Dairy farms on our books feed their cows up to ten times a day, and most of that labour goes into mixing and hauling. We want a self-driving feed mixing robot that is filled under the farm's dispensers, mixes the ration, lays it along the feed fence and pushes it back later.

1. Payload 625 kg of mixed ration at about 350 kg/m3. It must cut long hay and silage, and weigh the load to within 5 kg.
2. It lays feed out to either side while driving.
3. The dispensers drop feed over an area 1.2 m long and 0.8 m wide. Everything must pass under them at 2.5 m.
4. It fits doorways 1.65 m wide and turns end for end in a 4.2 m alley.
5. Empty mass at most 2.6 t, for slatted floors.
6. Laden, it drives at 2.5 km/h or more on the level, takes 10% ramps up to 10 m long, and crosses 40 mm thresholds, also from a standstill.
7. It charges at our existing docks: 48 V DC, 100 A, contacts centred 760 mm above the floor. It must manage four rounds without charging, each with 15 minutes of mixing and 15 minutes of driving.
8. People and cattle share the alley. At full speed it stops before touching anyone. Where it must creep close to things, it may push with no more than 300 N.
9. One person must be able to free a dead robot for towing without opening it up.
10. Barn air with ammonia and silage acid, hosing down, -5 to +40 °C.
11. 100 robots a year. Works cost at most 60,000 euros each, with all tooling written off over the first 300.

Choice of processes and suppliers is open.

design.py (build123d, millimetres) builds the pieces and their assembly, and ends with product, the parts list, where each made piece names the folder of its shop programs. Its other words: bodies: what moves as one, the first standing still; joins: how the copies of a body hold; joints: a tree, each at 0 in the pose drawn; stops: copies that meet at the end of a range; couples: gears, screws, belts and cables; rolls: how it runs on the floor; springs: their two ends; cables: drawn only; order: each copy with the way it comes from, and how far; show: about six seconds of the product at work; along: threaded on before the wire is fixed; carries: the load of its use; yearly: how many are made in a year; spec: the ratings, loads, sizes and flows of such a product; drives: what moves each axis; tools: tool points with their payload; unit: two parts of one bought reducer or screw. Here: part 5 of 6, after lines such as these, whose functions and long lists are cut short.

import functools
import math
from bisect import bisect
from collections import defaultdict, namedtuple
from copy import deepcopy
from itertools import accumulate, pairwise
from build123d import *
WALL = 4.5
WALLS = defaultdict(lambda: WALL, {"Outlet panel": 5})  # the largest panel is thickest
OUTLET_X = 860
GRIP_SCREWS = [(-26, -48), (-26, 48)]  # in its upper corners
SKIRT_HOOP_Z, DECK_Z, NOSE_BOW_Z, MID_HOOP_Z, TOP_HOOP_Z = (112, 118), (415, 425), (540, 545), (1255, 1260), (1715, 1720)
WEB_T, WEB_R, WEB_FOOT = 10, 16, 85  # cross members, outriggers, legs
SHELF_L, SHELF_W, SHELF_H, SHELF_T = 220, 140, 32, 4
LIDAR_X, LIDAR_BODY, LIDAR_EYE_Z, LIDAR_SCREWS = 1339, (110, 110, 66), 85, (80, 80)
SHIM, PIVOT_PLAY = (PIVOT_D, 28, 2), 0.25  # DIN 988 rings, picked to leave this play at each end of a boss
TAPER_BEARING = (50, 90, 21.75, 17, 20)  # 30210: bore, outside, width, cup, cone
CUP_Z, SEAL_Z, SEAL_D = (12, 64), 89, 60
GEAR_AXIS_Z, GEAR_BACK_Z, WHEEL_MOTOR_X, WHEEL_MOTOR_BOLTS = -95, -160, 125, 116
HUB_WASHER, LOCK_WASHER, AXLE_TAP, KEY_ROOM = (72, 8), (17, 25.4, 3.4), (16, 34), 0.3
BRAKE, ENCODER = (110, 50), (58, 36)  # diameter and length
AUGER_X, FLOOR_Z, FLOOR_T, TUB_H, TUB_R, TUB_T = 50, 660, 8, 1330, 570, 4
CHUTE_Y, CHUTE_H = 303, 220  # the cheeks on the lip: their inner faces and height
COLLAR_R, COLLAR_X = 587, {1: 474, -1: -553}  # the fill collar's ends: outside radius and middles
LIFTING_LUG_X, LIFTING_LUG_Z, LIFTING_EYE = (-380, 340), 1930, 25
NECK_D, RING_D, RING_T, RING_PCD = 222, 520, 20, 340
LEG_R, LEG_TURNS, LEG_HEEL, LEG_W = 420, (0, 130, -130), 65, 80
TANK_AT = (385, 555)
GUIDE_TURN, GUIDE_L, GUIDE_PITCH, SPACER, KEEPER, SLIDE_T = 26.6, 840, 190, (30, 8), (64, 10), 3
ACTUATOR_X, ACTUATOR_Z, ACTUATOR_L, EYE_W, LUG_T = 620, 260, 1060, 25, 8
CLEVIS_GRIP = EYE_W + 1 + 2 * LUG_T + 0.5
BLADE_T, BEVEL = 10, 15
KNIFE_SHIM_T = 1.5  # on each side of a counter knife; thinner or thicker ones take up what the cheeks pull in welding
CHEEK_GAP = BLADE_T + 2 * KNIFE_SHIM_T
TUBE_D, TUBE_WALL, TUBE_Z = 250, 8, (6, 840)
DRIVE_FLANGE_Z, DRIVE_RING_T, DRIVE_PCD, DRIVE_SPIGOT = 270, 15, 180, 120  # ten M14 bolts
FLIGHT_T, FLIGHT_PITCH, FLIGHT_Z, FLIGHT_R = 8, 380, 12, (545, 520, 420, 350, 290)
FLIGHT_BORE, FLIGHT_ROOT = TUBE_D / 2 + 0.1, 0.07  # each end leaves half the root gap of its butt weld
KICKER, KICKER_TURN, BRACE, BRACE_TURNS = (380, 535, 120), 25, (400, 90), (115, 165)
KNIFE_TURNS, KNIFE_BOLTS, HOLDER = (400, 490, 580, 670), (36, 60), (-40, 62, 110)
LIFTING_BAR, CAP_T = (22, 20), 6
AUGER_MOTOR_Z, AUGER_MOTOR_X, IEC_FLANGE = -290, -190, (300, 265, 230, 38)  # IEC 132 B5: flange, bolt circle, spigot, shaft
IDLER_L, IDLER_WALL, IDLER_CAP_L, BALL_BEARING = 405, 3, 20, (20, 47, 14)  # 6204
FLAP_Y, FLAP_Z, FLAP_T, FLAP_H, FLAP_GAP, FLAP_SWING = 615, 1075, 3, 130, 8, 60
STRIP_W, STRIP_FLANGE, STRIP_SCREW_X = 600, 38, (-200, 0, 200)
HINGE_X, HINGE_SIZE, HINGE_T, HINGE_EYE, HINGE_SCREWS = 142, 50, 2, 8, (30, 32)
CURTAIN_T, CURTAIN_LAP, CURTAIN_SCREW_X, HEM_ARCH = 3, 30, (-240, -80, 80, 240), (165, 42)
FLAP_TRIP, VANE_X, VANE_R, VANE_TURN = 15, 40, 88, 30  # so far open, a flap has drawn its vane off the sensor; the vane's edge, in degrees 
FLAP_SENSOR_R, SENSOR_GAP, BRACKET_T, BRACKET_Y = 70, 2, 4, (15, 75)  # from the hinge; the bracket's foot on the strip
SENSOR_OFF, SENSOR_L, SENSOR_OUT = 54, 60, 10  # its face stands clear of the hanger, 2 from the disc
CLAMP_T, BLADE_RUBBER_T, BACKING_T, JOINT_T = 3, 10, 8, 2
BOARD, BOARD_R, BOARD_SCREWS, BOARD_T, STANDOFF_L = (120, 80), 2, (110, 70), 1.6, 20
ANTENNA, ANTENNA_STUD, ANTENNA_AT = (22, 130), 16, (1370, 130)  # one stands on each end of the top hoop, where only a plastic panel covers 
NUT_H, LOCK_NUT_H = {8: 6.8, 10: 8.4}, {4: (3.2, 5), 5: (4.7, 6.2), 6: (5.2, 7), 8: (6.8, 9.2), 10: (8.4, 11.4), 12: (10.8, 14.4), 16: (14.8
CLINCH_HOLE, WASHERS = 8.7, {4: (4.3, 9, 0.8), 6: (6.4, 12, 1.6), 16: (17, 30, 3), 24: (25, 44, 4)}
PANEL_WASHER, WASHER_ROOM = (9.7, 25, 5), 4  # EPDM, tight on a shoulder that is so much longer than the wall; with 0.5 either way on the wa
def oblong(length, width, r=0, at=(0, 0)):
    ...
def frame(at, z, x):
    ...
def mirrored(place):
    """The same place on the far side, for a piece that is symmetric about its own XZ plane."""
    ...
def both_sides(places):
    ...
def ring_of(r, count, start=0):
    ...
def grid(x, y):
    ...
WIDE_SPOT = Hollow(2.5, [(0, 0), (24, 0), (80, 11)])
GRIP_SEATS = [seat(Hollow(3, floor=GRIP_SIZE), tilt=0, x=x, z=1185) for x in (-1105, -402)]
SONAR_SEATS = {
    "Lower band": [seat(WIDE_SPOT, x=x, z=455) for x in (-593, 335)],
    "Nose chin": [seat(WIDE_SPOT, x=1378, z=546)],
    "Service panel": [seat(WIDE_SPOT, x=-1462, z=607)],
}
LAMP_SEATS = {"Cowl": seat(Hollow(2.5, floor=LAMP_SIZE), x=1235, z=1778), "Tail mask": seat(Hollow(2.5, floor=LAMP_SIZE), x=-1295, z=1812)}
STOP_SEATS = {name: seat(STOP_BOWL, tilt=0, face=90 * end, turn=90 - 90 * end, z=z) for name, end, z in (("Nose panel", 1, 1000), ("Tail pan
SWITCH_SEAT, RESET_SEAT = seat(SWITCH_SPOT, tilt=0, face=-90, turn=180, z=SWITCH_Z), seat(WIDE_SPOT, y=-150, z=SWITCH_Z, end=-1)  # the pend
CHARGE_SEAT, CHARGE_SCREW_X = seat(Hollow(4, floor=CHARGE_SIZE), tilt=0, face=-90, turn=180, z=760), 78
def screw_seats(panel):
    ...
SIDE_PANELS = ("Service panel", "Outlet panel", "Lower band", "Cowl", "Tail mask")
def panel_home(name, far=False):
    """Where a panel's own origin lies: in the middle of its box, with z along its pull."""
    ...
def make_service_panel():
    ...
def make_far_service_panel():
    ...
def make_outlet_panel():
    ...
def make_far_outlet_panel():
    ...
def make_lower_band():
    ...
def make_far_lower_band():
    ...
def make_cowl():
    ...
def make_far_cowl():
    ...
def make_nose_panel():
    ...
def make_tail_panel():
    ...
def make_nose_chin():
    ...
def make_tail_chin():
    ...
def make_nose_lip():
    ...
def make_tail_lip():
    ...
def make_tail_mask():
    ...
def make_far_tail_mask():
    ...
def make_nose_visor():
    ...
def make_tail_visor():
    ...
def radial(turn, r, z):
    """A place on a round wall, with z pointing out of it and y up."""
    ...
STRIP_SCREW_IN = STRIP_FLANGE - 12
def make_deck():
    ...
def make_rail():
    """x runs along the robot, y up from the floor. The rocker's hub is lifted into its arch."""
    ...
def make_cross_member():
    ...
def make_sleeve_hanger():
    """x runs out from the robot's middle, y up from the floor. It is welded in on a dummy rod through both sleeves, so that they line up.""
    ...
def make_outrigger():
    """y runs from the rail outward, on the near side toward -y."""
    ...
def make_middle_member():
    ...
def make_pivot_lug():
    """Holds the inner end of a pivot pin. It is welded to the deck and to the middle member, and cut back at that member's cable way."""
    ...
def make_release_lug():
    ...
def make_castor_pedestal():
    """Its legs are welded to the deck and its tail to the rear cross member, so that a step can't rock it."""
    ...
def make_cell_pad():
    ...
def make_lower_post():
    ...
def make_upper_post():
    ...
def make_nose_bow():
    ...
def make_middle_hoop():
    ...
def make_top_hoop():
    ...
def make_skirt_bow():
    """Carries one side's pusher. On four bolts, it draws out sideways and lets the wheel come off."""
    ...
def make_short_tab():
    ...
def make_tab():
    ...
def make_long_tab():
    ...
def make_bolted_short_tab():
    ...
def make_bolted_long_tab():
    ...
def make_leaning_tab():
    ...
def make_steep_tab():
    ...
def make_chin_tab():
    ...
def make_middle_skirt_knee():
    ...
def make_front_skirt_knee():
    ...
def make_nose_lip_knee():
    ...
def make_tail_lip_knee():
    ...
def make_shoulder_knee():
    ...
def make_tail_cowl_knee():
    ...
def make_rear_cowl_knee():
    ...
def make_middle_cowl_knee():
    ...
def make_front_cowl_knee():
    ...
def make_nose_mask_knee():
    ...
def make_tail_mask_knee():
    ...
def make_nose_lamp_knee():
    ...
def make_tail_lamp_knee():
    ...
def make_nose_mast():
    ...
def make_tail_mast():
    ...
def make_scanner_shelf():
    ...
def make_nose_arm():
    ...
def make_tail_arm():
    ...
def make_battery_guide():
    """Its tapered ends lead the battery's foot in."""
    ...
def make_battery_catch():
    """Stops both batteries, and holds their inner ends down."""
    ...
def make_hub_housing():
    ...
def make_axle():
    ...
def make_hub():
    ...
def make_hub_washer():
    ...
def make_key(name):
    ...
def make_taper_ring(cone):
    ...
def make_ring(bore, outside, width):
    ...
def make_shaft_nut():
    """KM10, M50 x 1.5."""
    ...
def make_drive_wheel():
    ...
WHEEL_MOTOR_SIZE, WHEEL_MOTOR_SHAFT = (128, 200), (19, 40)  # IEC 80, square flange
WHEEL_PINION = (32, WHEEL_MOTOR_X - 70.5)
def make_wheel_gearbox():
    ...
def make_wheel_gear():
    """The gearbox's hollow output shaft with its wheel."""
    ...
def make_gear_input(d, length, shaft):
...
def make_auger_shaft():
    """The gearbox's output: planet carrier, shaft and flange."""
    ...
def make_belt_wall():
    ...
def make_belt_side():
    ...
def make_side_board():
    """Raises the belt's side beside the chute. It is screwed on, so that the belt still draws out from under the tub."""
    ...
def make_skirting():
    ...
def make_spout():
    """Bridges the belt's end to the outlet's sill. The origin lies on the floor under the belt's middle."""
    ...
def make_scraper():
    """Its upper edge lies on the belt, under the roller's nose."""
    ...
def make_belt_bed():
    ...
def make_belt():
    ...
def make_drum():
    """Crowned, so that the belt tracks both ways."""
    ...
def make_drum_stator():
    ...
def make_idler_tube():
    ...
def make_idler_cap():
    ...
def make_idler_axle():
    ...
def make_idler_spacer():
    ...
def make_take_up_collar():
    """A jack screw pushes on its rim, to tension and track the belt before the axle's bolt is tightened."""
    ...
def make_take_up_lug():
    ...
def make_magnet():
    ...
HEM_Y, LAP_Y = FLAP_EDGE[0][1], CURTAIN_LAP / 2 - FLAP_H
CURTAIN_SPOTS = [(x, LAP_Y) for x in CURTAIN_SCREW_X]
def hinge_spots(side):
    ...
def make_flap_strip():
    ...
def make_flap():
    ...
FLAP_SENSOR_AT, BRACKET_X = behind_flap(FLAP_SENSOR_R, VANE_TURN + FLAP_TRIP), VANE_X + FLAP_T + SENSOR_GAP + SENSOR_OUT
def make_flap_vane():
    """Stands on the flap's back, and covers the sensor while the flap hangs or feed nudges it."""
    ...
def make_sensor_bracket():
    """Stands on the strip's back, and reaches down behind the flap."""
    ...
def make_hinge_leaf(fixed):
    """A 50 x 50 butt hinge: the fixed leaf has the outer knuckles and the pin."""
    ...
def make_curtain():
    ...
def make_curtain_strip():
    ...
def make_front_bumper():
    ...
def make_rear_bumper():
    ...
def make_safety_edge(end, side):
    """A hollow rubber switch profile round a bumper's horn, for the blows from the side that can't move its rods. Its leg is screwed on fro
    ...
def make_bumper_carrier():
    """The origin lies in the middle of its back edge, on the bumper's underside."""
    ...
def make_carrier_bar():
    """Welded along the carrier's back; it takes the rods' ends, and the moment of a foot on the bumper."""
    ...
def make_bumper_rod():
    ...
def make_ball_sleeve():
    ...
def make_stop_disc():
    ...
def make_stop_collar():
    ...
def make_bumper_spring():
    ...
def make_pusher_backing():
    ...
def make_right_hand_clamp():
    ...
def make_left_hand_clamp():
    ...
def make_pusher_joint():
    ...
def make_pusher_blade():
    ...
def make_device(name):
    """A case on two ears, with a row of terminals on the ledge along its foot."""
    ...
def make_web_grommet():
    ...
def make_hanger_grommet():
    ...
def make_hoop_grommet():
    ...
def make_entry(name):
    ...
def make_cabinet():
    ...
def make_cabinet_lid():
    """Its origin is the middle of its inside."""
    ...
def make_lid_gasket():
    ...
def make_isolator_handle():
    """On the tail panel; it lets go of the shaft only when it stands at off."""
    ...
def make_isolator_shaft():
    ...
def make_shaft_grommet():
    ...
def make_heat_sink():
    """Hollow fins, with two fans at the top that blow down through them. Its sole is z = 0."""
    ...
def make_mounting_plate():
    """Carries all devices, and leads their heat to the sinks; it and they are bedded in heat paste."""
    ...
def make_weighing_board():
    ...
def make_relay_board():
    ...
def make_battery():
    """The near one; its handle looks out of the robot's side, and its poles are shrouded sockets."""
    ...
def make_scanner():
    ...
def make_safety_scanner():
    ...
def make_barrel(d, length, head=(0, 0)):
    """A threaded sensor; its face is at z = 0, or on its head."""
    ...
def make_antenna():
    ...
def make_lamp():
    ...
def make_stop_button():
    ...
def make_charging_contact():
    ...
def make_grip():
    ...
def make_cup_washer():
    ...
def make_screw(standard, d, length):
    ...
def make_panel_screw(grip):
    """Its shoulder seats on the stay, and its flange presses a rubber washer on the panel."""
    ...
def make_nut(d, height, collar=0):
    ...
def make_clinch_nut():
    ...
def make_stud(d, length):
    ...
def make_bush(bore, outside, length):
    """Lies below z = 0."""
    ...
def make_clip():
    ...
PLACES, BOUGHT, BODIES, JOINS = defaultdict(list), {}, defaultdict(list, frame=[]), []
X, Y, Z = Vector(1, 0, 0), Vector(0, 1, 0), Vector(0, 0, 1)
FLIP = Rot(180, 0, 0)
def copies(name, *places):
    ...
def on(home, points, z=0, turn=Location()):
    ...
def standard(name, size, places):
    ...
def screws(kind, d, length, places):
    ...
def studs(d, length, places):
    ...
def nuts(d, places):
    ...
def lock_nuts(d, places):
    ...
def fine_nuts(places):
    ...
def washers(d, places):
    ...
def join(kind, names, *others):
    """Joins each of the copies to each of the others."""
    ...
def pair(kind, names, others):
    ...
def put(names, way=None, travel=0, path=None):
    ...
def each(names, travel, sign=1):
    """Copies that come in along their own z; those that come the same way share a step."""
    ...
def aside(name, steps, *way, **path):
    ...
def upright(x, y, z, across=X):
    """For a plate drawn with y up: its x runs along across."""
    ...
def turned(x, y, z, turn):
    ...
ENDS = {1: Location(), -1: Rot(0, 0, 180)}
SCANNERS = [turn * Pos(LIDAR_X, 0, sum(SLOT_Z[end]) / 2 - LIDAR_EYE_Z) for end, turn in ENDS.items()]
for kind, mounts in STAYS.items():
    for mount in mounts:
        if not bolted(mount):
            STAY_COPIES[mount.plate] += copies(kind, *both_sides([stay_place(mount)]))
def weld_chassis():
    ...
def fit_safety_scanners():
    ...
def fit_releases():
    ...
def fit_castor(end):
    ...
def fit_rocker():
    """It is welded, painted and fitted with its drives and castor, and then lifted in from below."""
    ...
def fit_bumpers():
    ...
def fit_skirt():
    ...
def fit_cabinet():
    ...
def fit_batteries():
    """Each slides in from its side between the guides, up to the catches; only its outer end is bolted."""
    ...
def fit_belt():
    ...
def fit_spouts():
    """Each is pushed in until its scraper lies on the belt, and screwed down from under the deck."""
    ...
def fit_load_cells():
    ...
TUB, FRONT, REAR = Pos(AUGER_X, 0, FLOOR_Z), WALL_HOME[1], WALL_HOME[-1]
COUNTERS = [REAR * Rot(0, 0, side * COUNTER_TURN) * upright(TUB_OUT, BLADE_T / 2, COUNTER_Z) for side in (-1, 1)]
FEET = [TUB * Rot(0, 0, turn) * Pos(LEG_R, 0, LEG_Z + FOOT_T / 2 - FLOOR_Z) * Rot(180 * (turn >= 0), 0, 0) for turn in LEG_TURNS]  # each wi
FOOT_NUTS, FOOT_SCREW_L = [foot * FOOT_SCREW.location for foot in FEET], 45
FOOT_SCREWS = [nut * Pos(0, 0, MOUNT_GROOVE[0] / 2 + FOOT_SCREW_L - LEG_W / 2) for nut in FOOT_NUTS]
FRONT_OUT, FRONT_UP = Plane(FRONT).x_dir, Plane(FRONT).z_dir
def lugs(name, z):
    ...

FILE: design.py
def weld_tub():
    floor, rim = copies("Tub floor", TUB), copies("Tub rim", TUB * Pos(0, 0, TUB_H))
    walls = copies("Front wall", FRONT) + copies("Rear wall", REAR)
    sides = copies("Tub side", upright(AUGER_X, -TUB_R, FLOOR_Z), upright(AUGER_X, TUB_OUT, FLOOR_Z))
    gearbox_ring = copies("Gearbox ring", TUB * Pos(0, 0, GEAR_TOP))
    legs = copies("Tub leg", *(TUB * Rot(0, 0, turn) * Pos(LEG_BACK_R, 0, -FLOOR_T) for turn in LEG_TURNS))
    feet = copies("Tub foot", *FEET)
    ribs, gussets = (copies(name, *(TUB * Rot(0, 0, turn) * upright(0, 0, -FLOOR_T) for turn in LEG_TURNS)) for name in ("Floor rib", "Leg gusset"))
    wall_lugs = lugs("Wall lug", ACTUATOR_Z + ACTUATOR_L)
    cheek_foot = math.sqrt(TUB_OUT ** 2 - (CHEEK_GAP / 2) ** 2) - TUB_OUT
    cheeks = copies("Knife cheek", *(home * Pos(cheek_foot, 0, z) for home in COUNTERS for z in (-KNIFE_SHIM_T - LUG_T, BLADE_T + KNIFE_SHIM_T)))  # welded with a spacer between them
    chute = copies("Chute cheek", upright(AUGER_X, -CHUTE_Y, FLOOR_Z), upright(AUGER_X, CHUTE_Y + TUB_T, FLOOR_Z))
    collar_ends = [copy for end, name in ((1, "Front collar"), (-1, "Rear collar")) for copy in copies(name, Pos(COLLAR_X[end], 0, RIM_TOP_Z) * ENDS[end])]
    collar_sides = copies("Collar side", upright(0, TUB_T - COLLAR_R, RIM_TOP_Z), upright(0, COLLAR_R, RIM_TOP_Z))
    eyes = copies("Lifting lug", *(upright(x + side * LUG_T / 2, side * TUB_R, LIFTING_LUG_Z, Y * -side) for side in (-1, 1) for x in LIFTING_LUG_X))
    join("weld", chute, floor, walls[:1])
    join("weld", collar_ends + collar_sides, rim)
    join("weld", collar_ends, collar_sides)
    pair("weld", eyes, [side for side in sides for _ in LIFTING_LUG_X])
    join("weld", walls + sides, floor, rim)
    join("weld", sides, walls)
    join("weld", gearbox_ring + legs + ribs + gussets, floor)
    join("weld", ribs, gearbox_ring)
    pair("weld", ribs + gussets + feet, legs * 3)
    pair("weld", feet, ribs)
    join("weld", wall_lugs, walls[:1])
    join("weld", cheeks, walls[1:])
    steps = [*put(floor), *put(gearbox_ring + legs, -Z, 200), *put(ribs + gussets, -Z, 200), *put(feet, -Z, 200), *put(sides, Z, 100), *put(walls[:1], X, 900), *put(walls[1:], -X, 900), *put(rim, Z, 100),
             *put(collar_sides, Z, 100), *put(collar_ends, Z, 200), *put(eyes[:2], Y, 100), *put(eyes[2:], -Y, 100), *put(chute, X, 300), *put(wall_lugs, FRONT_OUT, 400)]
    for k, home in enumerate(COUNTERS):
        steps += put(cheeks[2 * k:2 * k + 2], Plane(home).x_dir, 600)
    for home in COUNTERS:
        out, shims = Plane(home).x_dir, [home * Pos(0, 0, z) for z in (-KNIFE_SHIM_T, BLADE_T)]
        steps += put(copies("Counter knife", home), out, 600) + put(copies("Knife shim", *shims), out, 600)
        steps += each(screws("ISO4017", 12, 50, on(shims[1], COUNTER_SPOTS, KNIFE_SHIM_T + LUG_T)), 100) + each(lock_nuts(12, on(shims[0], COUNTER_SPOTS, -LUG_T, FLIP)), 100)
    return steps


# ---------------------------------------------------------------- door
ACTUATOR = FRONT * Pos(ACTUATOR_X, 0, ACTUATOR_Z)
PINS = [ACTUATOR * frame((0, -CLEVIS_GRIP / 2 + 0.25, z), -Y, X) for z in (0, ACTUATOR_L)]


def fit_door():
    door, door_lugs = copies("Door", FRONT), lugs("Door lug", ACTUATOR_Z)
    actuator_rod, actuator_case = copies("Actuator rod", ACTUATOR), copies("Actuator case", ACTUATOR)
    clevis_pins, clips = copies("Clevis pin", *PINS), standard("Clip", "DIN6799 9", [pin * Pos(0, 0, -CLEVIS_GRIP - 1.125) * Rot(0, 0, 180) for pin in PINS])
    join("weld", door_lugs, door)
    pair("snap", clips, clevis_pins)
    BODIES["door"] = door + door_lugs + actuator_rod + clevis_pins[:1] + clips[:1]
    guides, spots = {side: FRONT * radial(side * GUIDE_TURN, TUB_OUT, GUIDE_BOLT_Z[2]) for side in (-1, 1)}, [(0, z - GUIDE_BOLT_Z[2]) for z in GUIDE_BOLT_Z]
    steps = put(copies("Door slide", *guides.values()), X, 600) + aside("door", put(door) + put(door_lugs, FRONT_OUT, 100), X, 600)
    for side, home in guides.items():
        hooked = Location() if side > 0 else Pos(0, 0, SPACER[1]) * Rot(0, 180, 0)
        for name, z, turn in (("Guide spacer", 0, hooked), ("Door keeper", SPACER[1], Location()), ("Guide spacer", SPACER[1] + KEEPER[1], hooked)):
            steps += put(copies(name, home * Pos(0, 0, SLIDE_T + z) * turn), X, 600)
        steps += each(screws("ISO7380", 8, 45, on(home, spots, -TUB_T - 0.04, FLIP)), 80)
        steps += put(lock_nuts(8, on(home, spots, SLIDE_T + 2 * SPACER[1] + KEEPER[1])), path=[Plane(home).z_dir * 15, X * 600])
    steps += put(actuator_case + actuator_rod, FRONT_OUT, 600) + each(clevis_pins, 700) + put(clips, FRONT_OUT, 600)
    return steps


# ---------------------------------------------------------------- auger drive; it hangs on the tub, bedded in sealant, so that its torque isn't weighed
MOTOR = TUB * AUGER_MOTOR
TANK = TUB * Pos(*TANK_AT)


def fit_auger_drive():
    auger_gearbox, auger_shaft, auger_pinion = copies("Auger gearbox", TUB), copies("Auger shaft", TUB), copies("Auger pinion", MOTOR)
    neck = copies("Neck bearing", *(TUB * Pos(0, 0, z) for z in NECK_BEARING_Z)) + copies("Neck seal", TUB * Pos(0, 0, NECK_END - NECK_SEAL[2]))
    auger_stator, auger_rotor, auger_encoder = copies("Auger motor", MOTOR), copies("Auger motor rotor", MOTOR), copies("Auger encoder", MOTOR * Pos(0, 0, AUGER_MOTOR_SIZE[1]))
    bolts = screws("ISO4017", 14, 35, on(TUB, ring_of(RING_PCD / 2, 10, 18), GEAR_TOP - GEAR_FLANGE_T, FLIP))
    BODIES["auger"], BODIES["auger rotor"] = auger_shaft, auger_pinion + auger_rotor
    return [
        *put(auger_gearbox + auger_shaft + auger_pinion + neck, -Z, 500), *put(bolts[:4] + bolts[6:], -Z, 600), *put(bolts[4:6], path=[-Z * 45, -X * 900]),
        *put(auger_stator + auger_rotor + auger_encoder, -X, 1200), *each(screws("ISO4017", 12, 40, on(MOTOR, AUGER_MOTOR_BOLTS, motor_flange(AUGER_MOTOR_SIZE))), 1200),
        *put(copies("Oil tank", TANK), path=[Z * 30, Y * 200]), *each(lock_nuts(16, [TANK * Pos(0, 0, -FLOOR_T) * FLIP]), 500),
    ]


# ---------------------------------------------------------------- auger


def on_flight(turn, r, side):
    """The height of the flight's top (side 1) or underside (-1)."""
    return FLIGHT_Z + FLIGHT_PITCH * turn / 360 + (first_flight_top(r) if side > 0 and turn < 180 else side * flight_half(r))


def knife_place(turn):
    """On the flight's rim, along its slope, just under its lowest corner."""
    k, f = divmod(turn / 180, 1)
    r = FLIGHT_R[int(k)] + (FLIGHT_R[int(k) + 1] - FLIGHT_R[int(k)]) * f
    place = frame((r, 0, 0), (0, -LEAD, r), X)
    corners = [(place * Pos(x, y)).position for x in (HOLDER[0], 5) for y in (-HOLDER[2] / 2, 0, HOLDER[2] / 2)]
    return TUB * Rot(0, 0, turn) * Pos(0, 0, min(on_flight(turn + math.degrees(math.atan2(c.Y, c.X)), c.X, -1) - c.Z for c in corners)) * place


def fit_auger():
    seats = [knife_place(turn) for turn in KNIFE_TURNS]
    skirt, tube, drive_ring = copies("Auger skirt", TUB), copies("Auger tube", TUB), copies("Drive ring", TUB * Pos(0, 0, DRIVE_FLANGE_Z))
    flights = [copy for k, name in enumerate(("First", "Second", "Third", "Top")) for copy in copies(f"{name} flight", TUB * turned(0, 0, FLIGHT_Z + k * FLIGHT_PITCH / 2, 180 * k))]
    lifting_bar, cap = copies("Lifting bar", TUB * Pos(0, 0, TUBE_Z[1])), copies("Auger cap", TUB * Pos(0, 0, TUBE_Z[1]))
    kicker = copies("Kicker", TUB * Rot(0, 0, KICKER_TURN) * upright(0, 0, on_flight(KICKER_TURN, KICKER[0], 1)))
    braces = copies("Flight brace", *(TUB * Rot(0, 0, turn) * upright(0, FLIGHT_T, on_flight(turn, FLIGHT_BORE, -1)) for turn in BRACE_TURNS))
    holders, knives = copies("Knife holder", *seats), copies("Knife", *seats)
    knife_screws = screws("ISO10642", 12, 40, [p for home in seats for p in on(home, KNIFE_SPOTS, BLADE_T)])
    knife_nuts = lock_nuts(12, [p for home in seats for p in on(home, KNIFE_SPOTS, -WEB_T, FLIP)])
    drive_screws = screws("ISO4762", 14, 40, on(TUB, ring_of(DRIVE_PCD / 2, 10, 18), DRIVE_FLANGE_Z + DRIVE_RING_T))
    cap_screw = screws("ISO4017", 10, 30, [TUB * Pos(0, 0, TUBE_Z[1] + CAP_T)])
    join("weld", drive_ring + flights[:2] + braces, skirt)
    join("weld", drive_ring + lifting_bar + flights[1:], tube)
    pair("weld", flights[1:], flights[:-1])
    join("weld", kicker + braces, flights[:1])
    pair("weld", holders, [flights[turn // 180] for turn in KNIFE_TURNS])
    BODIES["auger"] += skirt + tube + drive_ring + flights + lifting_bar + cap + kicker + braces + holders + knives + knife_screws + knife_nuts + drive_screws + cap_screw
    auger_steps = [*put(skirt), *put(drive_ring, Z, 60), *put(tube, Z, 60), *put(lifting_bar, Z, 60), *(step for k, name in enumerate(flights) for step in put([name], Y * (-1) ** k, 600)),
                   *put(kicker, X, 300), *put(braces, -Z, 300), *each(holders, 60, -1), *each(knives, 60), *each(knife_screws, 60), *each(knife_nuts, 60)]
    return aside("auger", auger_steps, Z, 1400) + put(drive_screws, Z, 1200) + put(cap, Z, 600) + put(cap_screw, Z, 600)


# ---------------------------------------------------------------- outlets, scanners and antennas
OUTLETS = {"right": frame((OUTLET_X, -FLAP_Y, FLAP_Z), -Y, X), "left": frame((OUTLET_X, FLAP_Y, FLAP_Z), Y, -X)}
FLAP_SENSORS = {side: home * frame((BRACKET_X - SENSOR_OUT, *FLAP_SENSOR_AT), -X, Y) for side, home in OUTLETS.items()}
ANTENNAS = {name: end * Pos(*ANTENNA_AT, TOP_HOOP_Z[1]) for name, end in zip(("front", "rear"), ENDS.values())}


def fit_outlets():
    steps = []
    for side, home in OUTLETS.items():
        out, hinges = Plane(home).z_dir, on(home, [(-HINGE_X, 0), (HINGE_X, 0)])
        strip, flap, curtain = (copies(name, home) for name in ("Flap strip", "Flap", "Curtain"))
        fixed_leaves, leaves = copies("Hinge leaf", *hinges), copies("Hinge swinging leaf", *hinges)
        strip_screws, flap_screws = (screws("ISO7380", 5, 12, on(home, hinge_spots(way), HINGE_T)) for way in (1, -1))
        strip_nuts, flap_nuts = (lock_nuts(5, on(home, hinge_spots(way), -FLAP_T, FLIP)) for way in (1, -1))
        clamp = copies("Curtain strip", home * Pos(0, LAP_Y, -FLAP_T - CURTAIN_T - JOINT_T))
        curtain_studs, curtain_nuts = studs(5, 16, on(home, CURTAIN_SPOTS, 0, FLIP)), lock_nuts(5, on(home, CURTAIN_SPOTS, -FLAP_T - CURTAIN_T - JOINT_T, FLIP))
        vane, bracket, face = copies("Flap vane", home * Pos(VANE_X, 0)), copies("Sensor bracket", home * Pos(BRACKET_X, 0)), FLAP_SENSORS[side]
        sensor, sensor_nuts = copies("Flap sensor", face), fine_nuts([face * Pos(0, 0, -SENSOR_OUT), face * Pos(0, 0, -SENSOR_OUT - BRACKET_T) * FLIP])
        join("press", curtain_studs, flap)
        pair("weld", vane + bracket, flap + strip)
        BODIES[f"{side} flap"] = flap + vane + curtain + leaves + flap_screws + flap_nuts + clamp + curtain_studs + curtain_nuts
        steps += [
            *aside(f"{side} strip", [*put(strip), *put(bracket, -out, 60), *each(sensor, 80, -1), *each(sensor_nuts, 80)], out, 300),
            *each(screws("ISO4762", 5, 10, [home * frame((x, MID_HOOP_Z[0] - FLAP_Z - FLAP_T, -STRIP_SCREW_IN), -Y, X) for x in STRIP_SCREW_X]), 60),
            *aside(f"{side} flap", [*put(flap), *put(vane, -out, 60), *put(curtain_studs, out, 60), *put(curtain, -out, 60), *put(clamp, -out, 60), *put(curtain_nuts, -out, 60),
                                    *put(fixed_leaves + leaves, out, 60), *put(flap_screws, out, 60), *put(flap_nuts, -out, 60)], out, 300),
            *put(strip_screws, out, 300), *put(strip_nuts, -out, 60),
        ]
    steps += put(copies("Scanner", SCANNERS[0]), X, 400) + put(copies("Scanner", SCANNERS[1]), -X, 400) + each(screws("ISO4762", 5, 12, [p for home in SCANNERS for p in on(home, grid(*LIDAR_SCREWS), -SHELF_T, FLIP)]), 60)
    return steps + each(copies("Antenna", *ANTENNAS.values()), 40) + each(fine_nuts([home * Pos(0, 0, TOP_HOOP_Z[0] - TOP_HOOP_Z[1]) * FLIP for home in ANTENNAS.values()]), 40)


# ---------------------------------------------------------------- shell
TAIL_CONTROLS = {"Isolator handle": SWITCH_SEAT.place, "Reset button": RESET_SEAT.place, "Pendant socket": mirrored(RESET_SEAT.place)}
CONTROL_L = 40
SHOULDERS = defaultdict(lambda: WALL + WASHER_ROOM, {"Outlet panel": WALLS["Outlet panel"] + WASHER_ROOM})
PANEL_SCREWS = {WALL + WASHER_ROOM: "Panel screw", SHOULDERS["Outlet panel"]: "Long panel screw"}  # by the shoulder's length


def bolt_fitting(panel, places, spots):
    """Two screws through a grip or contact and its panel, with washers and lock nuts behind."""
    seats = [seat for p in places for seat in on(p, spots)]
    behind = [p * Pos(0, 0, -WALLS[panel]) * FLIP for p in seats]
    return each(screws("ISO7380", 4, 16, [p * Pos(0, 0, 3) for p in seats]), 60) + each(washers(4, behind), 60) + each(lock_nuts(4, [p * Pos(0, 0, WASHERS[4][2]) for p in behind]), 60)


def fit_shell():
    order = []
    for name in ("Nose lip", "Tail lip", "Nose chin", "Tail chin", "Lower band", "Nose panel", "Tail panel", "Service panel", "Tail mask", "Cowl", "Outlet panel", "Nose visor", "Tail visor"):
        for far in (False, True)[:1 + (name in SIDE_PANELS)]:
            def here(seats):
                return [mirrored(s.place) if far else s.place for s in seats] if name in SIDE_PANELS else both_sides([s.place for s in seats])
            label, home = f"Far {name.lower()}" if far else name, panel_home(name, far)
            steps, behind = put(copies(label, home)), Pos(0, 0, -WALLS[name]) * FLIP
            if name == "Service panel":
                steps += each(copies("Grip", *here(GRIP_SEATS)), 80) + bolt_fitting(name, here(GRIP_SEATS), GRIP_SCREWS)
            if name == "Tail panel":
                steps += each(copies("Charging contact", CHARGE_SEAT.place), 60) + bolt_fitting(name, [CHARGE_SEAT.place], [(0, -CHARGE_SCREW_X), (0, CHARGE_SCREW_X)])
                for control, place in TAIL_CONTROLS.items():
                    steps += each(copies(control, place), 100) + each(copies("Button nut", place * behind), 100)
            if name in STOP_SEATS:
                steps += each(copies("Stop button", STOP_SEATS[name].place), 100) + each(copies("Button nut", STOP_SEATS[name].place * behind), 100)
            if name in LAMP_SEATS:
                lamps = here([LAMP_SEATS[name]])
                steps += each(copies("Amber lamp" if name == "Cowl" else "Red lamp", *lamps), 60) + each(standard("Thin nut M10", "ISO4035 M10", [p * behind for p in lamps]), 60)
            sonars = here(SONAR_SEATS.get(name, []))
            sonar_steps = each(washers(24, sonars), 60) + each(copies("Sonar", *(p * Pos(0, 0, WASHERS[24][2]) for p in sonars)), 100)
            for p in sonars:
                sonar_steps += put(standard("Thin nut M24", "ISO4035 M24x1.5", [p * behind]), path=[Plane(p).z_dir * -60, *(Z * 400, X * 600) * (name == "Nose chin")])
            steps += sonar_steps * (name != "Nose chin")
            way = Plane(home).z_dir
            order += (aside(label.lower(), steps, way, 900) if steps[1:] else put(steps[0]["put"], way, 900)) + sonar_steps * (name == "Nose chin")
            cupped, plain = (here([s for s in screw_seats(name) if (s.hollow is WIDE_SPOT) == wide]) for wide in (True, False))
            order += each(copies("Cup washer", *cupped) + copies("Panel washer", *plain), 60)
            order += each(copies(PANEL_SCREWS[SHOULDERS[name]], *(p * Pos(0, 0, SHOULDERS[name] - WALLS[name]) for p in cupped + plain)), 60)
    return order


ORDER = [
    *weld_chassis(), *fit_safety_scanners(), *fit_releases(), *fit_castor("rear"), *fit_rocker(), *fit_bumpers(), *fit_cabinet(), *fit_belt(), *fit_spouts(), *fit_skirt(), *fit_load_cells(),
    *aside("tub", weld_tub() + fit_door() + fit_auger_drive() + fit_auger(), Z, 2100),
    *each(nuts(8, FOOT_NUTS), 60), *each(screws("ISO4017", 8, FOOT_SCREW_L, FOOT_SCREWS), 60),
    *fit_batteries(), *fit_outlets(), *fit_shell(),
]


if __name__ == "__main__":
    assembly = Compound(children=[
        *[place * piece for piece in [make_short_tab()] for place in PLACES["Short tab"]],  # Short tab
        *[place * piece for piece in [make_tab()] for place in PLACES["Tab"]],  # Tab
        *[place * piece for piece in [make_long_tab()] for place in PLACES["Long tab"]],  # Long tab
        *[place * piece for piece in [make_leaning_tab()] for place in PLACES["Leaning tab"]],  # Leaning tab
        *[place * piece for piece in [make_steep_tab()] for place in PLACES["Steep tab"]],  # Steep tab
        *[place * piece for piece in [make_chin_tab()] for place in PLACES["Chin tab"]],  # Chin tab
        *[place * piece for piece in [make_middle_skirt_knee()] for place in PLACES["Middle skirt knee"]],  # Middle skirt knee
        *[place * piece for piece in [make_front_skirt_knee()] for place in PLACES["Front skirt knee"]],  # Front skirt knee
        *[place * piece for piece in [make_nose_lip_knee()] for place in PLACES["Nose lip knee"]],  # Nose lip knee
        *[place * piece for piece in [make_tail_lip_knee()] for place in PLACES["Tail lip knee"]],  # Tail lip knee
        *[place * piece for piece in [make_shoulder_knee()] for place in PLACES["Shoulder knee"]],  # Shoulder knee
        *[place * piece for piece in [make_tail_cowl_knee()] for place in PLACES["Tail cowl knee"]],  # Tail cowl knee
        *[place * piece for piece in [make_rear_cowl_knee()] for place in PLACES["Rear cowl knee"]],  # Rear cowl knee

        *[place * piece for piece in [make_middle_cowl_knee()] for place in PLACES["Middle cowl knee"]],  # Middle cowl knee
        *[place * piece for piece in [make_front_cowl_knee()] for place in PLACES["Front cowl knee"]],  # Front cowl knee
        *[place * piece for piece in [make_nose_mask_knee()] for place in PLACES["Nose mask knee"]],  # Nose mask knee
        *[place * piece for piece in [make_tail_mask_knee()] for place in PLACES["Tail mask knee"]],  # Tail mask knee
        *[place * piece for piece in [make_nose_lamp_knee()] for place in PLACES["Nose lamp knee"]],  # Nose lamp knee
        *[place * piece for piece in [make_tail_lamp_knee()] for place in PLACES["Tail lamp knee"]],  # Tail lamp knee
        PLACES["Deck"][0] * make_deck(),  # Deck-1
        *[place * piece for piece in [make_rail()] for place in PLACES["Rail"]],  # Rail
        *[place * piece for piece in [make_cross_member()] for place in PLACES["Cross member"]],  # Cross member
        *[place * piece for piece in [make_outrigger()] for place in PLACES["Outrigger"]],  # Outrigger
        PLACES["Middle member"][0] * make_middle_member(),  # Middle member-1
        *[place * piece for piece in [make_pivot_lug()] for place in PLACES["Pivot lug"]],  # Pivot lug
        *[place * piece for piece in [make_sleeve_hanger()] for place in PLACES["Sleeve hanger"]],  # Sleeve hanger
        *[place * piece for piece in [make_release_lug()] for place in PLACES["Release lug"]],  # Release lug
        PLACES["Castor pedestal"][0] * make_castor_pedestal(),  # Castor pedestal-1
        *[place * piece for piece in [make_cell_pad()] for place in PLACES["Cell pad"]],  # Cell pad
        *[place * piece for piece in [make_lower_post()] for place in PLACES["Lower post"]],  # Lower post
        *[place * piece for piece in [make_upper_post()] for place in PLACES["Upper post"]],  # Upper post
        PLACES["Nose bow"][0] * make_nose_bow(),  # Nose bow-1
        PLACES["Middle hoop"][0] * make_middle_hoop(),  # Middle hoop-1
        PLACES["Top hoop"][0] * make_top_hoop(),  # Top hoop-1
        PLACES["Nose mast"][0] * make_nose_mast(),  # Nose mast-1
        PLACES["Tail mast"][0] * make_tail_mast(),  # Tail mast-1
        *[place * piece for piece in [make_scanner_shelf()] for place in PLACES["Scanner shelf"]],  # Scanner shelf
        PLACES["Nose arm"][0] * make_nose_arm(),  # Nose arm-1
        PLACES["Tail arm"][0] * make_tail_arm(),  # Tail arm-1
        *[place * piece for piece in [make_battery_guide()] for place in PLACES["Battery guide"]],  # Battery guide
        *[place * piece for piece in [make_battery_catch()] for place in PLACES["Battery catch"]],  # Battery catch
        *[place * piece for piece in [make_web_grommet()] for place in PLACES["Web grommet"]],  # Web grommet
        *[place * piece for piece in [make_hoop_grommet()] for place in PLACES["Hoop grommet"]],  # Hoop grommet
        *[place * piece for piece in [make_hanger_grommet()] for place in PLACES["Hanger grommet"]],  # Hanger grommet
        *[place * piece for piece in [make_safety_scanner()] for place in PLACES["Safety scanner"]],  # Safety scanner
        *[place * piece for piece in [make_release_handle()] for place in PLACES["Release handle"]],  # Release handle
        *[place * piece for piece in [make_hub_housing()] for place in PLACES["Hub housing"]],  # Hub housing
        *[place * piece for piece in [make_axle()] for place in PLACES["Axle"]],  # Axle
        *[place * piece for piece in [make_hub()] for place in PLACES["Hub"]],  # Hub
        *[place * piece for piece in [make_drive_wheel()] for place in PLACES["Drive wheel"]],  # Drive wheel
        *[place * piece for piece in [make_taper_ring(False)] for place in PLACES["Hub bearing cup"]],  # Hub bearing cup
        *[place * piece for piece in [make_taper_ring(True)] for place in PLACES["Hub bearing cone"]],  # Hub bearing cone
        *[place * piece for piece in [make_ring(SEAL_D, TAPER_BEARING[1], 10)] for place in PLACES["Hub seal"]],  # Hub seal
        *[place * piece for piece in [make_shaft_nut()] for place in PLACES["Shaft nut"]],  # Shaft nut
        *[place * piece for piece in [make_key("Hub key")] for place in PLACES["Hub key"]],  # Hub key
        *[place * piece for piece in [make_key("Gear key")] for place in PLACES["Gear key"]],  # Gear key
        *[place * piece for piece in [make_wheel_gearbox()] for place in PLACES["Wheel gearbox"]],  # Wheel gearbox
        *[place * piece for piece in [make_wheel_gear()] for place in PLACES["Wheel gear"]],  # Wheel gear
        *[place * piece for piece in [make_gear_input(*WHEEL_PINION, WHEEL_MOTOR_SHAFT)] for place in PLACES["Wheel pinion"]],  # Wheel pinion
        *[place * piece for piece in [make_stator(WHEEL_MOTOR_SIZE, oblong(140, 140, 10), grid(WHEEL_MOTOR_BOLTS, WHEEL_MOTOR_BOLTS), 8, 80, WHEEL_MOTOR_SHAFT)] for place in PLACES["Wheel motor"]],  # Wheel motor
        *[place * piece for piece in [make_rotor(WHEEL_MOTOR_SIZE, WHEEL_MOTOR_SHAFT)] for place in PLACES["Wheel motor rotor"]],  # Wheel motor rotor
        *[place * piece for piece in [make_wheel_brake()] for place in PLACES["Wheel brake"]],  # Wheel brake
        *[place * piece for piece in [make_tail_unit(*ENCODER)] for place in PLACES["Wheel encoder"]],  # Wheel encoder
        *[place * piece for piece in [make_screw("ISO4017", 8, 25)] for place in PLACES["Bolt M8x25"]],  # Bolt M8x25
        *[place * piece for piece in [make_screw("ISO4762", 10, 50)] for place in PLACES["Cap screw M10x50"]],  # Cap screw M10x50
        *[place * piece for piece in [make_hub_washer()] for place in PLACES["Hub washer"]],  # Hub washer
        *[place * piece for piece in [make_ring(*LOCK_WASHER)] for place in PLACES["Lock washer"]],  # Lock washer
        *[place * piece for piece in [make_screw("ISO4762", 16, 40)] for place in PLACES["Cap screw M16x40"]],  # Cap screw M16x40
        *[place * piece for piece in [make_screw("ISO4017", 14, 30)] for place in PLACES["Bolt M14x30"]],  # Bolt M14x30
        *[place * piece for piece in [make_castor_plate()] for place in PLACES["Castor plate"]],  # Castor plate
        *[place * piece for piece in [make_castor_fork()] for place in PLACES["Castor fork"]],  # Castor fork
        *[place * piece for piece in [make_castor_wheel()] for place in PLACES["Castor wheel"]],  # Castor wheel
        *[place * piece for piece in [make_screw("ISO4017", 12, 40)] for place in PLACES["Bolt M12x40"]],  # Bolt M12x40
        *[place * piece for piece in [make_nut(12, *LOCK_NUT_H[12])] for place in PLACES["Lock nut M12"]],  # Lock nut M12
        *[place * piece for piece in [make_screw("ISO4017", 12, 25)] for place in PLACES["Bolt M12x25"]],  # Bolt M12x25
        PLACES["Rocker beam"][0] * make_rocker_beam(),  # Rocker beam-1
        *[place * piece for piece in [make_rocker_side()] for place in PLACES["Rocker side"]],  # Rocker side
        *[place * piece for piece in [make_rocker_rib()] for place in PLACES["Rocker rib"]],  # Rocker rib
        PLACES["Castor seat"][0] * make_castor_seat(),  # Castor seat-1
        *[place * piece for piece in [make_pivot_boss()] for place in PLACES["Pivot boss"]],  # Pivot boss
        *[place * piece for piece in [make_pivot_bush()] for place in PLACES["Pivot bush"]],  # Pivot bush
        *[place * piece for piece in [make_ring(*SHIM)] for place in PLACES["Pivot shim"]],  # Pivot shim
        *[place * piece for piece in [make_pivot_pin()] for place in PLACES["Pivot pin"]],  # Pivot pin
        *[place * piece for piece in [make_ring(*WASHERS[16])] for place in PLACES["Washer M16"]],  # Washer M16
        *[place * piece for piece in [make_nut(16, *LOCK_NUT_H[16])] for place in PLACES["Lock nut M16"]],  # Lock nut M16
        *[place * piece for piece in [make_nut(10, NUT_H[10])] for place in PLACES["Nut M10"]],  # Nut M10
        *[place * piece for piece in [make_ball_sleeve()] for place in PLACES["Ball sleeve"]],  # Ball sleeve
        *[place * piece for piece in [make_screw("ISO4762", 8, 14)] for place in PLACES["Cap screw M8x14"]],  # Cap screw M8x14
        *[place * piece for piece in [make_barrel(12, SENSOR_L)] for place in PLACES["Bumper sensor"]],  # Bumper sensor
        *[place * piece for piece in [make_nut(12, 6)] for place in PLACES["Thin nut M12"]],  # Thin nut M12
        *[place * piece for piece in [make_bumper_carrier()] for place in PLACES["Bumper carrier"]],  # Bumper carrier
        *[place * piece for piece in [make_carrier_bar()] for place in PLACES["Carrier bar"]],  # Carrier bar
        PLACES["Front bumper"][0] * make_front_bumper(),  # Front bumper-1
        *[place * piece for piece in [make_bumper_rod()] for place in PLACES["Bumper rod"]],  # Bumper rod
        *[place * piece for piece in [make_bumper_spring()] for place in PLACES["Bumper spring"]],  # Bumper spring
        *[place * piece for piece in [make_stop_disc()] for place in PLACES["Stop disc"]],  # Stop disc
        *[place * piece for piece in [make_stop_collar()] for place in PLACES["Stop collar"]],  # Stop collar
        PLACES["Ribbed safety edge"][0] * make_safety_edge(1, -1),  # Ribbed safety edge-1
        PLACES["Far ribbed safety edge"][0] * make_safety_edge(1, 1),  # Far ribbed safety edge-1
        PLACES["Safety edge"][0] * make_safety_edge(-1, 1),  # Safety edge-1
        PLACES["Far safety edge"][0] * make_safety_edge(-1, -1),  # Far safety edge-1
        *[place * piece for piece in [make_screw("ISO4762", 10, 35)] for place in PLACES["Cap screw M10x35"]],  # Cap screw M10x35
        *[place * piece for piece in [make_screw("ISO7380", 6, 16)] for place in PLACES["Button screw M6x16"]],  # Button screw M6x16
        *[place * piece for piece in [make_screw("ISO4762", 10, 25)] for place in PLACES["Cap screw M10x25"]],  # Cap screw M10x25
        *[place * piece for piece in [make_bush(6, 7, 6)] for place in PLACES["Insert M6"]],  # Insert M6
        *[place * piece for piece in [make_screw("ISO7380", 6, 12)] for place in PLACES["Button screw M6x12"]],  # Button screw M6x12
        PLACES["Rear bumper"][0] * make_rear_bumper(),  # Rear bumper-1
        *[place * piece for piece in [make_skirt_bow()] for place in PLACES["Skirt bow"]],  # Skirt bow
        *[place * piece for piece in [make_pusher_backing()] for place in PLACES["Pusher backing"]],  # Pusher backing
        *[place * piece for piece in [make_pusher_blade()] for place in PLACES["Pusher blade"]],  # Pusher blade
        *[place * piece for piece in [make_right_hand_clamp()] for place in PLACES["Right hand clamp"]],  # Right hand clamp
        *[place * piece for piece in [make_left_hand_clamp()] for place in PLACES["Left hand clamp"]],  # Left hand clamp
        *[place * piece for piece in [make_pusher_joint()] for place in PLACES["Pusher joint"]],  # Pusher joint
        *[place * piece for piece in [make_screw("ISO7380", 8, 25)] for place in PLACES["Button screw M8x25"]],  # Button screw M8x25
        *[place * piece for piece in [make_screw("ISO7380", 8, 20)] for place in PLACES["Button screw M8x20"]],  # Button screw M8x20
        *[place * piece for piece in [make_screw("ISO4017", 10, 16)] for place in PLACES["Bolt M10x16"]],  # Bolt M10x16
        PLACES["Cabinet"][0] * make_cabinet(),  # Cabinet-1
        PLACES["Mounting plate"][0] * make_mounting_plate(),  # Mounting plate-1
        *[place * piece for piece in [make_stud(6, 25)] for place in PLACES["Stud M6x25"]],  # Stud M6x25
        *[place * piece for piece in [make_clinch_nut()] for place in PLACES["Clinch nut"]],  # Clinch nut
        *[place * piece for piece in [make_ring(3, 4.2, STANDOFF_L)] for place in PLACES["Standoff"]],  # Standoff
        PLACES["Power entry"][0] * make_entry("Power entry"),  # Power entry-1
        PLACES["Signal entry"][0] * make_entry("Signal entry"),  # Signal entry-1
        PLACES["Top entry"][0] * make_entry("Top entry"),  # Top entry-1
        PLACES["Battery entry"][0] * make_entry("Battery entry"),  # Battery entry-1
        PLACES["Isolator"][0] * make_device("Isolator"),  # Isolator-1
        PLACES["Main fuse"][0] * make_device("Main fuse"),  # Main fuse-1
        *[place * piece for piece in [make_device("Contactor")] for place in PLACES["Contactor"]],  # Contactor
        PLACES["Distributor"][0] * make_device("Distributor"),  # Distributor-1
        PLACES["Auger inverter"][0] * make_device("Auger inverter"),  # Auger inverter-1
        *[place * piece for piece in [make_device("Motor drive")] for place in PLACES["Motor drive"]],  # Motor drive
        PLACES["Converter"][0] * make_device("Converter"),  # Converter-1
        PLACES["Navigation computer"][0] * make_device("Navigation computer"),  # Navigation computer-1
        PLACES["Machine controller"][0] * make_device("Machine controller"),  # Machine controller-1
        PLACES["Safety controller"][0] * make_device("Safety controller"),  # Safety controller-1
        PLACES["Weighing board"][0] * make_weighing_board(),  # Weighing board-1
        PLACES["Relay board"][0] * make_relay_board(),  # Relay board-1
        PLACES["Cabinet lid"][0] * make_cabinet_lid(),  # Cabinet lid-1
        PLACES["Lid gasket"][0] * make_lid_gasket(),  # Lid gasket-1
        PLACES["Isolator handle"][0] * make_isolator_handle(),  # Isolator handle-1
        PLACES["Isolator shaft"][0] * make_isolator_shaft(),  # Isolator shaft-1
        PLACES["Shaft grommet"][0] * make_shaft_grommet(),  # Shaft grommet-1
        *[place * piece for piece in [make_heat_sink()] for place in PLACES["Heat sink"]],  # Heat sink
        *[place * piece for piece in [make_screw("ISO4762", 6, 25)] for place in PLACES["Cap screw M6x25"]],  # Cap screw M6x25
        *[place * piece for piece in [make_ring(22, 29, 6)] for place in PLACES["Button nut"]],  # Button nut
        *[place * piece for piece in [make_screw("ISO4762", 5, 12)] for place in PLACES["Cap screw M5x12"]],  # Cap screw M5x12
        *[place * piece for piece in [make_screw("ISO4762", 3, 8)] for place in PLACES["Cap screw M3x8"]],  # Cap screw M3x8
        *[place * piece for piece in [make_nut(6, *LOCK_NUT_H[6])] for place in PLACES["Lock nut M6"]],  # Lock nut M6
        *[place * piece for piece in [make_screw("ISO4017", 8, 12)] for place in PLACES["Bolt M8x12"]],  # Bolt M8x12
        *[place * piece for piece in [make_screw("ISO7380", 6, 10)] for place in PLACES["Button screw M6x10"]],  # Button screw M6x10
        PLACES["Belt wall"][0] * make_belt_wall(),  # Belt wall-1
        PLACES["Belt side"][0] * make_belt_side(),  # Belt side-1
        PLACES["Belt bed"][0] * make_belt_bed(),  # Belt bed-1
        PLACES["Belt"][0] * make_belt(),  # Belt-1
        PLACES["Drum"][0] * make_drum(),  # Drum-1
        PLACES["Drum stator"][0] * make_drum_stator(),  # Drum stator-1
        PLACES["Idler tube"][0] * make_idler_tube(),  # Idler tube-1
        PLACES["Idler axle"][0] * make_idler_axle(),  # Idler axle-1
        *[place * piece for piece in [make_idler_cap()] for place in PLACES["Idler cap"]],  # Idler cap
        *[place * piece for piece in [make_ring(BALL_BEARING[0], 28.6, BALL_BEARING[2])] for place in PLACES["Idler bearing inner ring"]],  # Idler bearing inner ring
        *[place * piece for piece in [make_ring(28.65, *BALL_BEARING[1:])] for place in PLACES["Idler bearing outer ring"]],  # Idler bearing outer ring
        *[place * piece for piece in [make_idler_spacer()] for place in PLACES["Idler spacer"]],  # Idler spacer
        *[place * piece for piece in [make_take_up_collar()] for place in PLACES["Take-up collar"]],  # Take-up collar
        *[place * piece for piece in [make_screw("ISO4017", 10, 40)] for place in PLACES["Bolt M10x40"]],  # Bolt M10x40
        *[place * piece for piece in [make_take_up_lug()] for place in PLACES["Take-up lug"]],  # Take-up lug
        *[place * piece for piece in [make_nut(8, NUT_H[8])] for place in PLACES["Nut M8"]],  # Nut M8
        *[place * piece for piece in [make_screw("ISO4017", 8, 60)] for place in PLACES["Bolt M8x60"]],  # Bolt M8x60
        PLACES["Magnet"][0] * make_magnet(),  # Magnet-1
        *[place * piece for piece in [make_side_board()] for place in PLACES["Side board"]],  # Side board
        *[place * piece for piece in [make_skirting()] for place in PLACES["Skirting"]],  # Skirting
        *[place * piece for piece in [make_screw("ISO7380", 6, 35)] for place in PLACES["Button screw M6x35"]],  # Button screw M6x35
        *[place * piece for piece in [make_spout()] for place in PLACES["Spout"]],  # Spout
        *[place * piece for piece in [make_scraper()] for place in PLACES["Scraper"]],  # Scraper
        *[place * piece for piece in [make_ring(*WASHERS[6])] for place in PLACES["Washer M6"]],  # Washer M6
        *[place * piece for piece in [make_screw("ISO7380", 6, 20)] for place in PLACES["Button screw M6x20"]],  # Button screw M6x20
        *[place * piece for piece in [make_screw("ISO4017", 8, 16)] for place in PLACES["Bolt M8x16"]],  # Bolt M8x16
        *[place * piece for piece in [make_screw("ISO4017", 10, 25)] for place in PLACES["Bolt M10x25"]],  # Bolt M10x25
        *[place * piece for piece in [make_load_cell()] for place in PLACES["Load cell"]],  # Load cell
        *[place * piece for piece in [make_screw("ISO4017", 12, 50)] for place in PLACES["Bolt M12x50"]],  # Bolt M12x50
        *[place * piece for piece in [make_cell_mount()] for place in PLACES["Cell mount"]],  # Cell mount
        PLACES["Tub floor"][0] * make_tub_floor(),  # Tub floor-1
        PLACES["Tub rim"][0] * make_tub_rim(),  # Tub rim-1
        PLACES["Front wall"][0] * make_front_wall(),  # Front wall-1
        PLACES["Rear wall"][0] * make_rear_wall(),  # Rear wall-1
        *[place * piece for piece in [make_tub_side()] for place in PLACES["Tub side"]],  # Tub side
        PLACES["Gearbox ring"][0] * make_gearbox_ring(),  # Gearbox ring-1
        *[place * piece for piece in [make_tub_leg()] for place in PLACES["Tub leg"]],  # Tub leg
        *[place * piece for piece in [make_tub_foot()] for place in PLACES["Tub foot"]],  # Tub foot
        *[place * piece for piece in [make_floor_rib()] for place in PLACES["Floor rib"]],  # Floor rib
        *[place * piece for piece in [make_leg_gusset()] for place in PLACES["Leg gusset"]],  # Leg gusset
        *[place * piece for piece in [make_wall_lug()] for place in PLACES["Wall lug"]],  # Wall lug
        *[place * piece for piece in [make_knife_cheek()] for place in PLACES["Knife cheek"]],  # Knife cheek
        *[place * piece for piece in [make_chute_cheek()] for place in PLACES["Chute cheek"]],  # Chute cheek
        PLACES["Front collar"][0] * make_front_collar(),  # Front collar-1
        PLACES["Rear collar"][0] * make_rear_collar(),  # Rear collar-1
        *[place * piece for piece in [make_collar_side()] for place in PLACES["Collar side"]],  # Collar side
        *[place * piece for piece in [make_lifting_lug()] for place in PLACES["Lifting lug"]],  # Lifting lug
        *[place * piece for piece in [make_counter_knife()] for place in PLACES["Counter knife"]],  # Counter knife
        *[place * piece for piece in [make_knife_shim()] for place in PLACES["Knife shim"]],  # Knife shim
        PLACES["Door"][0] * make_door(),  # Door-1
        *[place * piece for piece in [make_door_lug()] for place in PLACES["Door lug"]],  # Door lug
        PLACES["Actuator rod"][0] * make_actuator_rod(),  # Actuator rod-1
        PLACES["Actuator case"][0] * make_actuator_case(),  # Actuator case-1
        *[place * piece for piece in [make_clevis_pin()] for place in PLACES["Clevis pin"]],  # Clevis pin
        *[place * piece for piece in [make_clip()] for place in PLACES["Clip"]],  # Clip
        *[place * piece for piece in [make_guide_spacer()] for place in PLACES["Guide spacer"]],  # Guide spacer
        *[place * piece for piece in [make_door_keeper()] for place in PLACES["Door keeper"]],  # Door keeper
        *[place * piece for piece in [make_door_slide()] for place in PLACES["Door slide"]],  # Door slide
        *[place * piece for piece in [make_screw("ISO7380", 8, 45)] for place in PLACES["Button screw M8x45"]],  # Button screw M8x45
        *[place * piece for piece in [make_nut(8, *LOCK_NUT_H[8])] for place in PLACES["Lock nut M8"]],  # Lock nut M8
        PLACES["Auger gearbox"][0] * make_auger_gearbox(),  # Auger gearbox-1
        PLACES["Auger shaft"][0] * make_auger_shaft(),  # Auger shaft-1
        PLACES["Auger pinion"][0] * make_gear_input(*AUGER_PINION, AUGER_MOTOR_SHAFT),  # Auger pinion-1
        *[place * piece for piece in [make_ring(*NECK_BEARING)] for place in PLACES["Neck bearing"]],  # Neck bearing
        PLACES["Neck seal"][0] * make_ring(*NECK_SEAL),  # Neck seal-1
        PLACES["Auger motor"][0] * make_stator(AUGER_MOTOR_SIZE, Circle(IEC_FLANGE[0] / 2), AUGER_MOTOR_BOLTS, 12, IEC_FLANGE[2], AUGER_MOTOR_SHAFT),  # Auger motor-1
        PLACES["Auger motor rotor"][0] * make_rotor(AUGER_MOTOR_SIZE, AUGER_MOTOR_SHAFT),  # Auger motor rotor-1
        PLACES["Auger encoder"][0] * make_tail_unit(*ENCODER),  # Auger encoder-1
        *[place * piece for piece in [make_screw("ISO4017", 14, 35)] for place in PLACES["Bolt M14x35"]],  # Bolt M14x35
        PLACES["Oil tank"][0] * make_oil_tank(),  # Oil tank-1
        PLACES["Auger tube"][0] * make_auger_tube(),  # Auger tube-1
        PLACES["Auger skirt"][0] * make_auger_skirt(),  # Auger skirt-1
        PLACES["Drive ring"][0] * make_drive_ring(),  # Drive ring-1
        PLACES["First flight"][0] * make_first_flight(),  # First flight-1
        PLACES["Second flight"][0] * make_second_flight(),  # Second flight-1
        PLACES["Third flight"][0] * make_third_flight(),  # Third flight-1
        PLACES["Top flight"][0] * make_top_flight(),  # Top flight-1
        PLACES["Lifting bar"][0] * make_lifting_bar(),  # Lifting bar-1
        PLACES["Auger cap"][0] * make_auger_cap(),  # Auger cap-1
        PLACES["Kicker"][0] * make_kicker(),  # Kicker-1
        *[place * piece for piece in [make_flight_brace()] for place in PLACES["Flight brace"]],  # Flight brace
        *[place * piece for piece in [make_knife_holder()] for place in PLACES["Knife holder"]],  # Knife holder
        *[place * piece for piece in [make_knife()] for place in PLACES["Knife"]],  # Knife
        *[place * piece for piece in [make_screw("ISO10642", 12, 40)] for place in PLACES["Countersunk screw M12x40"]],  # Countersunk screw M12x40
        *[place * piece for piece in [make_screw("ISO4762", 14, 40)] for place in PLACES["Cap screw M14x40"]],  # Cap screw M14x40
        PLACES["Bolt M10x30"][0] * make_screw("ISO4017", 10, 30),  # Bolt M10x30-1
        *[place * piece for piece in [make_battery()] for place in PLACES["Battery"]],  # Battery
        *[place * piece for piece in [make_screw("ISO4017", 8, FOOT_SCREW_L)] for place in PLACES["Bolt M8x45"]],  # Bolt M8x45
        *[place * piece for piece in [make_bolted_short_tab()] for place in PLACES["Bolted short tab"]],  # Bolted short tab
        *[place * piece for piece in [make_bolted_long_tab()] for place in PLACES["Bolted long tab"]],  # Bolted long tab
        *[place * piece for piece in [make_flap_strip()] for place in PLACES["Flap strip"]],  # Flap strip
        *[place * piece for piece in [make_flap()] for place in PLACES["Flap"]],  # Flap
        *[place * piece for piece in [make_flap_vane()] for place in PLACES["Flap vane"]],  # Flap vane
        *[place * piece for piece in [make_sensor_bracket()] for place in PLACES["Sensor bracket"]],  # Sensor bracket
        *[place * piece for piece in [make_barrel(12, SENSOR_L)] for place in PLACES["Flap sensor"]],  # Flap sensor
        *[place * piece for piece in [make_curtain()] for place in PLACES["Curtain"]],  # Curtain
        *[place * piece for piece in [make_hinge_leaf(True)] for place in PLACES["Hinge leaf"]],  # Hinge leaf
        *[place * piece for piece in [make_hinge_leaf(False)] for place in PLACES["Hinge swinging leaf"]],  # Hinge swinging leaf
        *[place * piece for piece in [make_screw("ISO7380", 5, 12)] for place in PLACES["Button screw M5x12"]],  # Button screw M5x12
        *[place * piece for piece in [make_nut(5, *LOCK_NUT_H[5])] for place in PLACES["Lock nut M5"]],  # Lock nut M5
        *[place * piece for piece in [make_curtain_strip()] for place in PLACES["Curtain strip"]],  # Curtain strip
        *[place * piece for piece in [make_stud(5, 16)] for place in PLACES["Stud M5x16"]],  # Stud M5x16
        *[place * piece for piece in [make_screw("ISO4762", 5, 10)] for place in PLACES["Cap screw M5x10"]],  # Cap screw M5x10
        *[place * piece for piece in [make_scanner()] for place in PLACES["Scanner"]],  # Scanner
        *[place * piece for piece in [make_antenna()] for place in PLACES["Antenna"]],  # Antenna
        PLACES["Nose lip"][0] * make_nose_lip(),  # Nose lip-1
        *[place * piece for piece in [make_ring(*WASHERS[24])] for place in PLACES["Washer M24"]],  # Washer M24
        *[place * piece for piece in [make_barrel(24, 60, (28, 3))] for place in PLACES["Sonar"]],  # Sonar
        *[place * piece for piece in [make_cup_washer()] for place in PLACES["Cup washer"]],  # Cup washer
        *[place * piece for piece in [make_ring(*PANEL_WASHER)] for place in PLACES["Panel washer"]],  # Panel washer
        *[place * piece for piece in [make_panel_screw(WALL + WASHER_ROOM)] for place in PLACES["Panel screw"]],  # Panel screw
        *[place * piece for piece in [make_panel_screw(SHOULDERS["Outlet panel"])] for place in PLACES["Long panel screw"]],  # Long panel screw
        PLACES["Tail lip"][0] * make_tail_lip(),  # Tail lip-1
        PLACES["Nose chin"][0] * make_nose_chin(),  # Nose chin-1
        *[place * piece for piece in [make_nut(24, 12)] for place in PLACES["Thin nut M24"]],  # Thin nut M24
        PLACES["Tail chin"][0] * make_tail_chin(),  # Tail chin-1
        PLACES["Lower band"][0] * make_lower_band(),  # Lower band-1
        PLACES["Far lower band"][0] * make_far_lower_band(),  # Far lower band-1
        PLACES["Nose panel"][0] * make_nose_panel(),  # Nose panel-1
        *[place * piece for piece in [make_stop_button()] for place in PLACES["Stop button"]],  # Stop button
        PLACES["Tail panel"][0] * make_tail_panel(),  # Tail panel-1
        PLACES["Charging contact"][0] * make_charging_contact(),  # Charging contact-1
        PLACES["Reset button"][0] * make_barrel(22, CONTROL_L, (29, 10)),  # Reset button-1
        PLACES["Pendant socket"][0] * make_barrel(22, CONTROL_L, (29, 16)),  # Pendant socket-1
        *[place * piece for piece in [make_screw("ISO7380", 4, 16)] for place in PLACES["Button screw M4x16"]],  # Button screw M4x16
        *[place * piece for piece in [make_ring(*WASHERS[4])] for place in PLACES["Washer M4"]],  # Washer M4
        *[place * piece for piece in [make_nut(4, *LOCK_NUT_H[4])] for place in PLACES["Lock nut M4"]],  # Lock nut M4
        PLACES["Service panel"][0] * make_service_panel(),  # Service panel-1
        *[place * piece for piece in [make_grip()] for place in PLACES["Grip"]],  # Grip
        PLACES["Far service panel"][0] * make_far_service_panel(),  # Far service panel-1
        PLACES["Outlet panel"][0] * make_outlet_panel(),  # Outlet panel-1
        PLACES["Far outlet panel"][0] * make_far_outlet_panel(),  # Far outlet panel-1
        *[place * piece for piece in [make_lamp()] for place in PLACES["Amber lamp"]],  # Amber lamp
        *[place * piece for piece in [make_nut(10, 5)] for place in PLACES["Thin nut M10"]],  # Thin nut M10
        PLACES["Tail mask"][0] * make_tail_mask(),  # Tail mask-1
        PLACES["Far tail mask"][0] * make_far_tail_mask(),  # Far tail mask-1
        *[place * piece for piece in [make_lamp()] for place in PLACES["Red lamp"]],  # Red lamp
        PLACES["Cowl"][0] * make_cowl(),  # Cowl-1
        PLACES["Far cowl"][0] * make_far_cowl(),  # Far cowl-1
        PLACES["Nose visor"][0] * make_nose_visor(),  # Nose visor-1
        PLACES["Tail visor"][0] * make_tail_visor(),  # Tail visor-1
    ])


# ================================================================ the product
GREEN, GREY, STAINLESS, ZINC, BLACK = "#0f7a76 plastic", "dark grey paint", "stainless steel", "zinc steel", "black plastic"
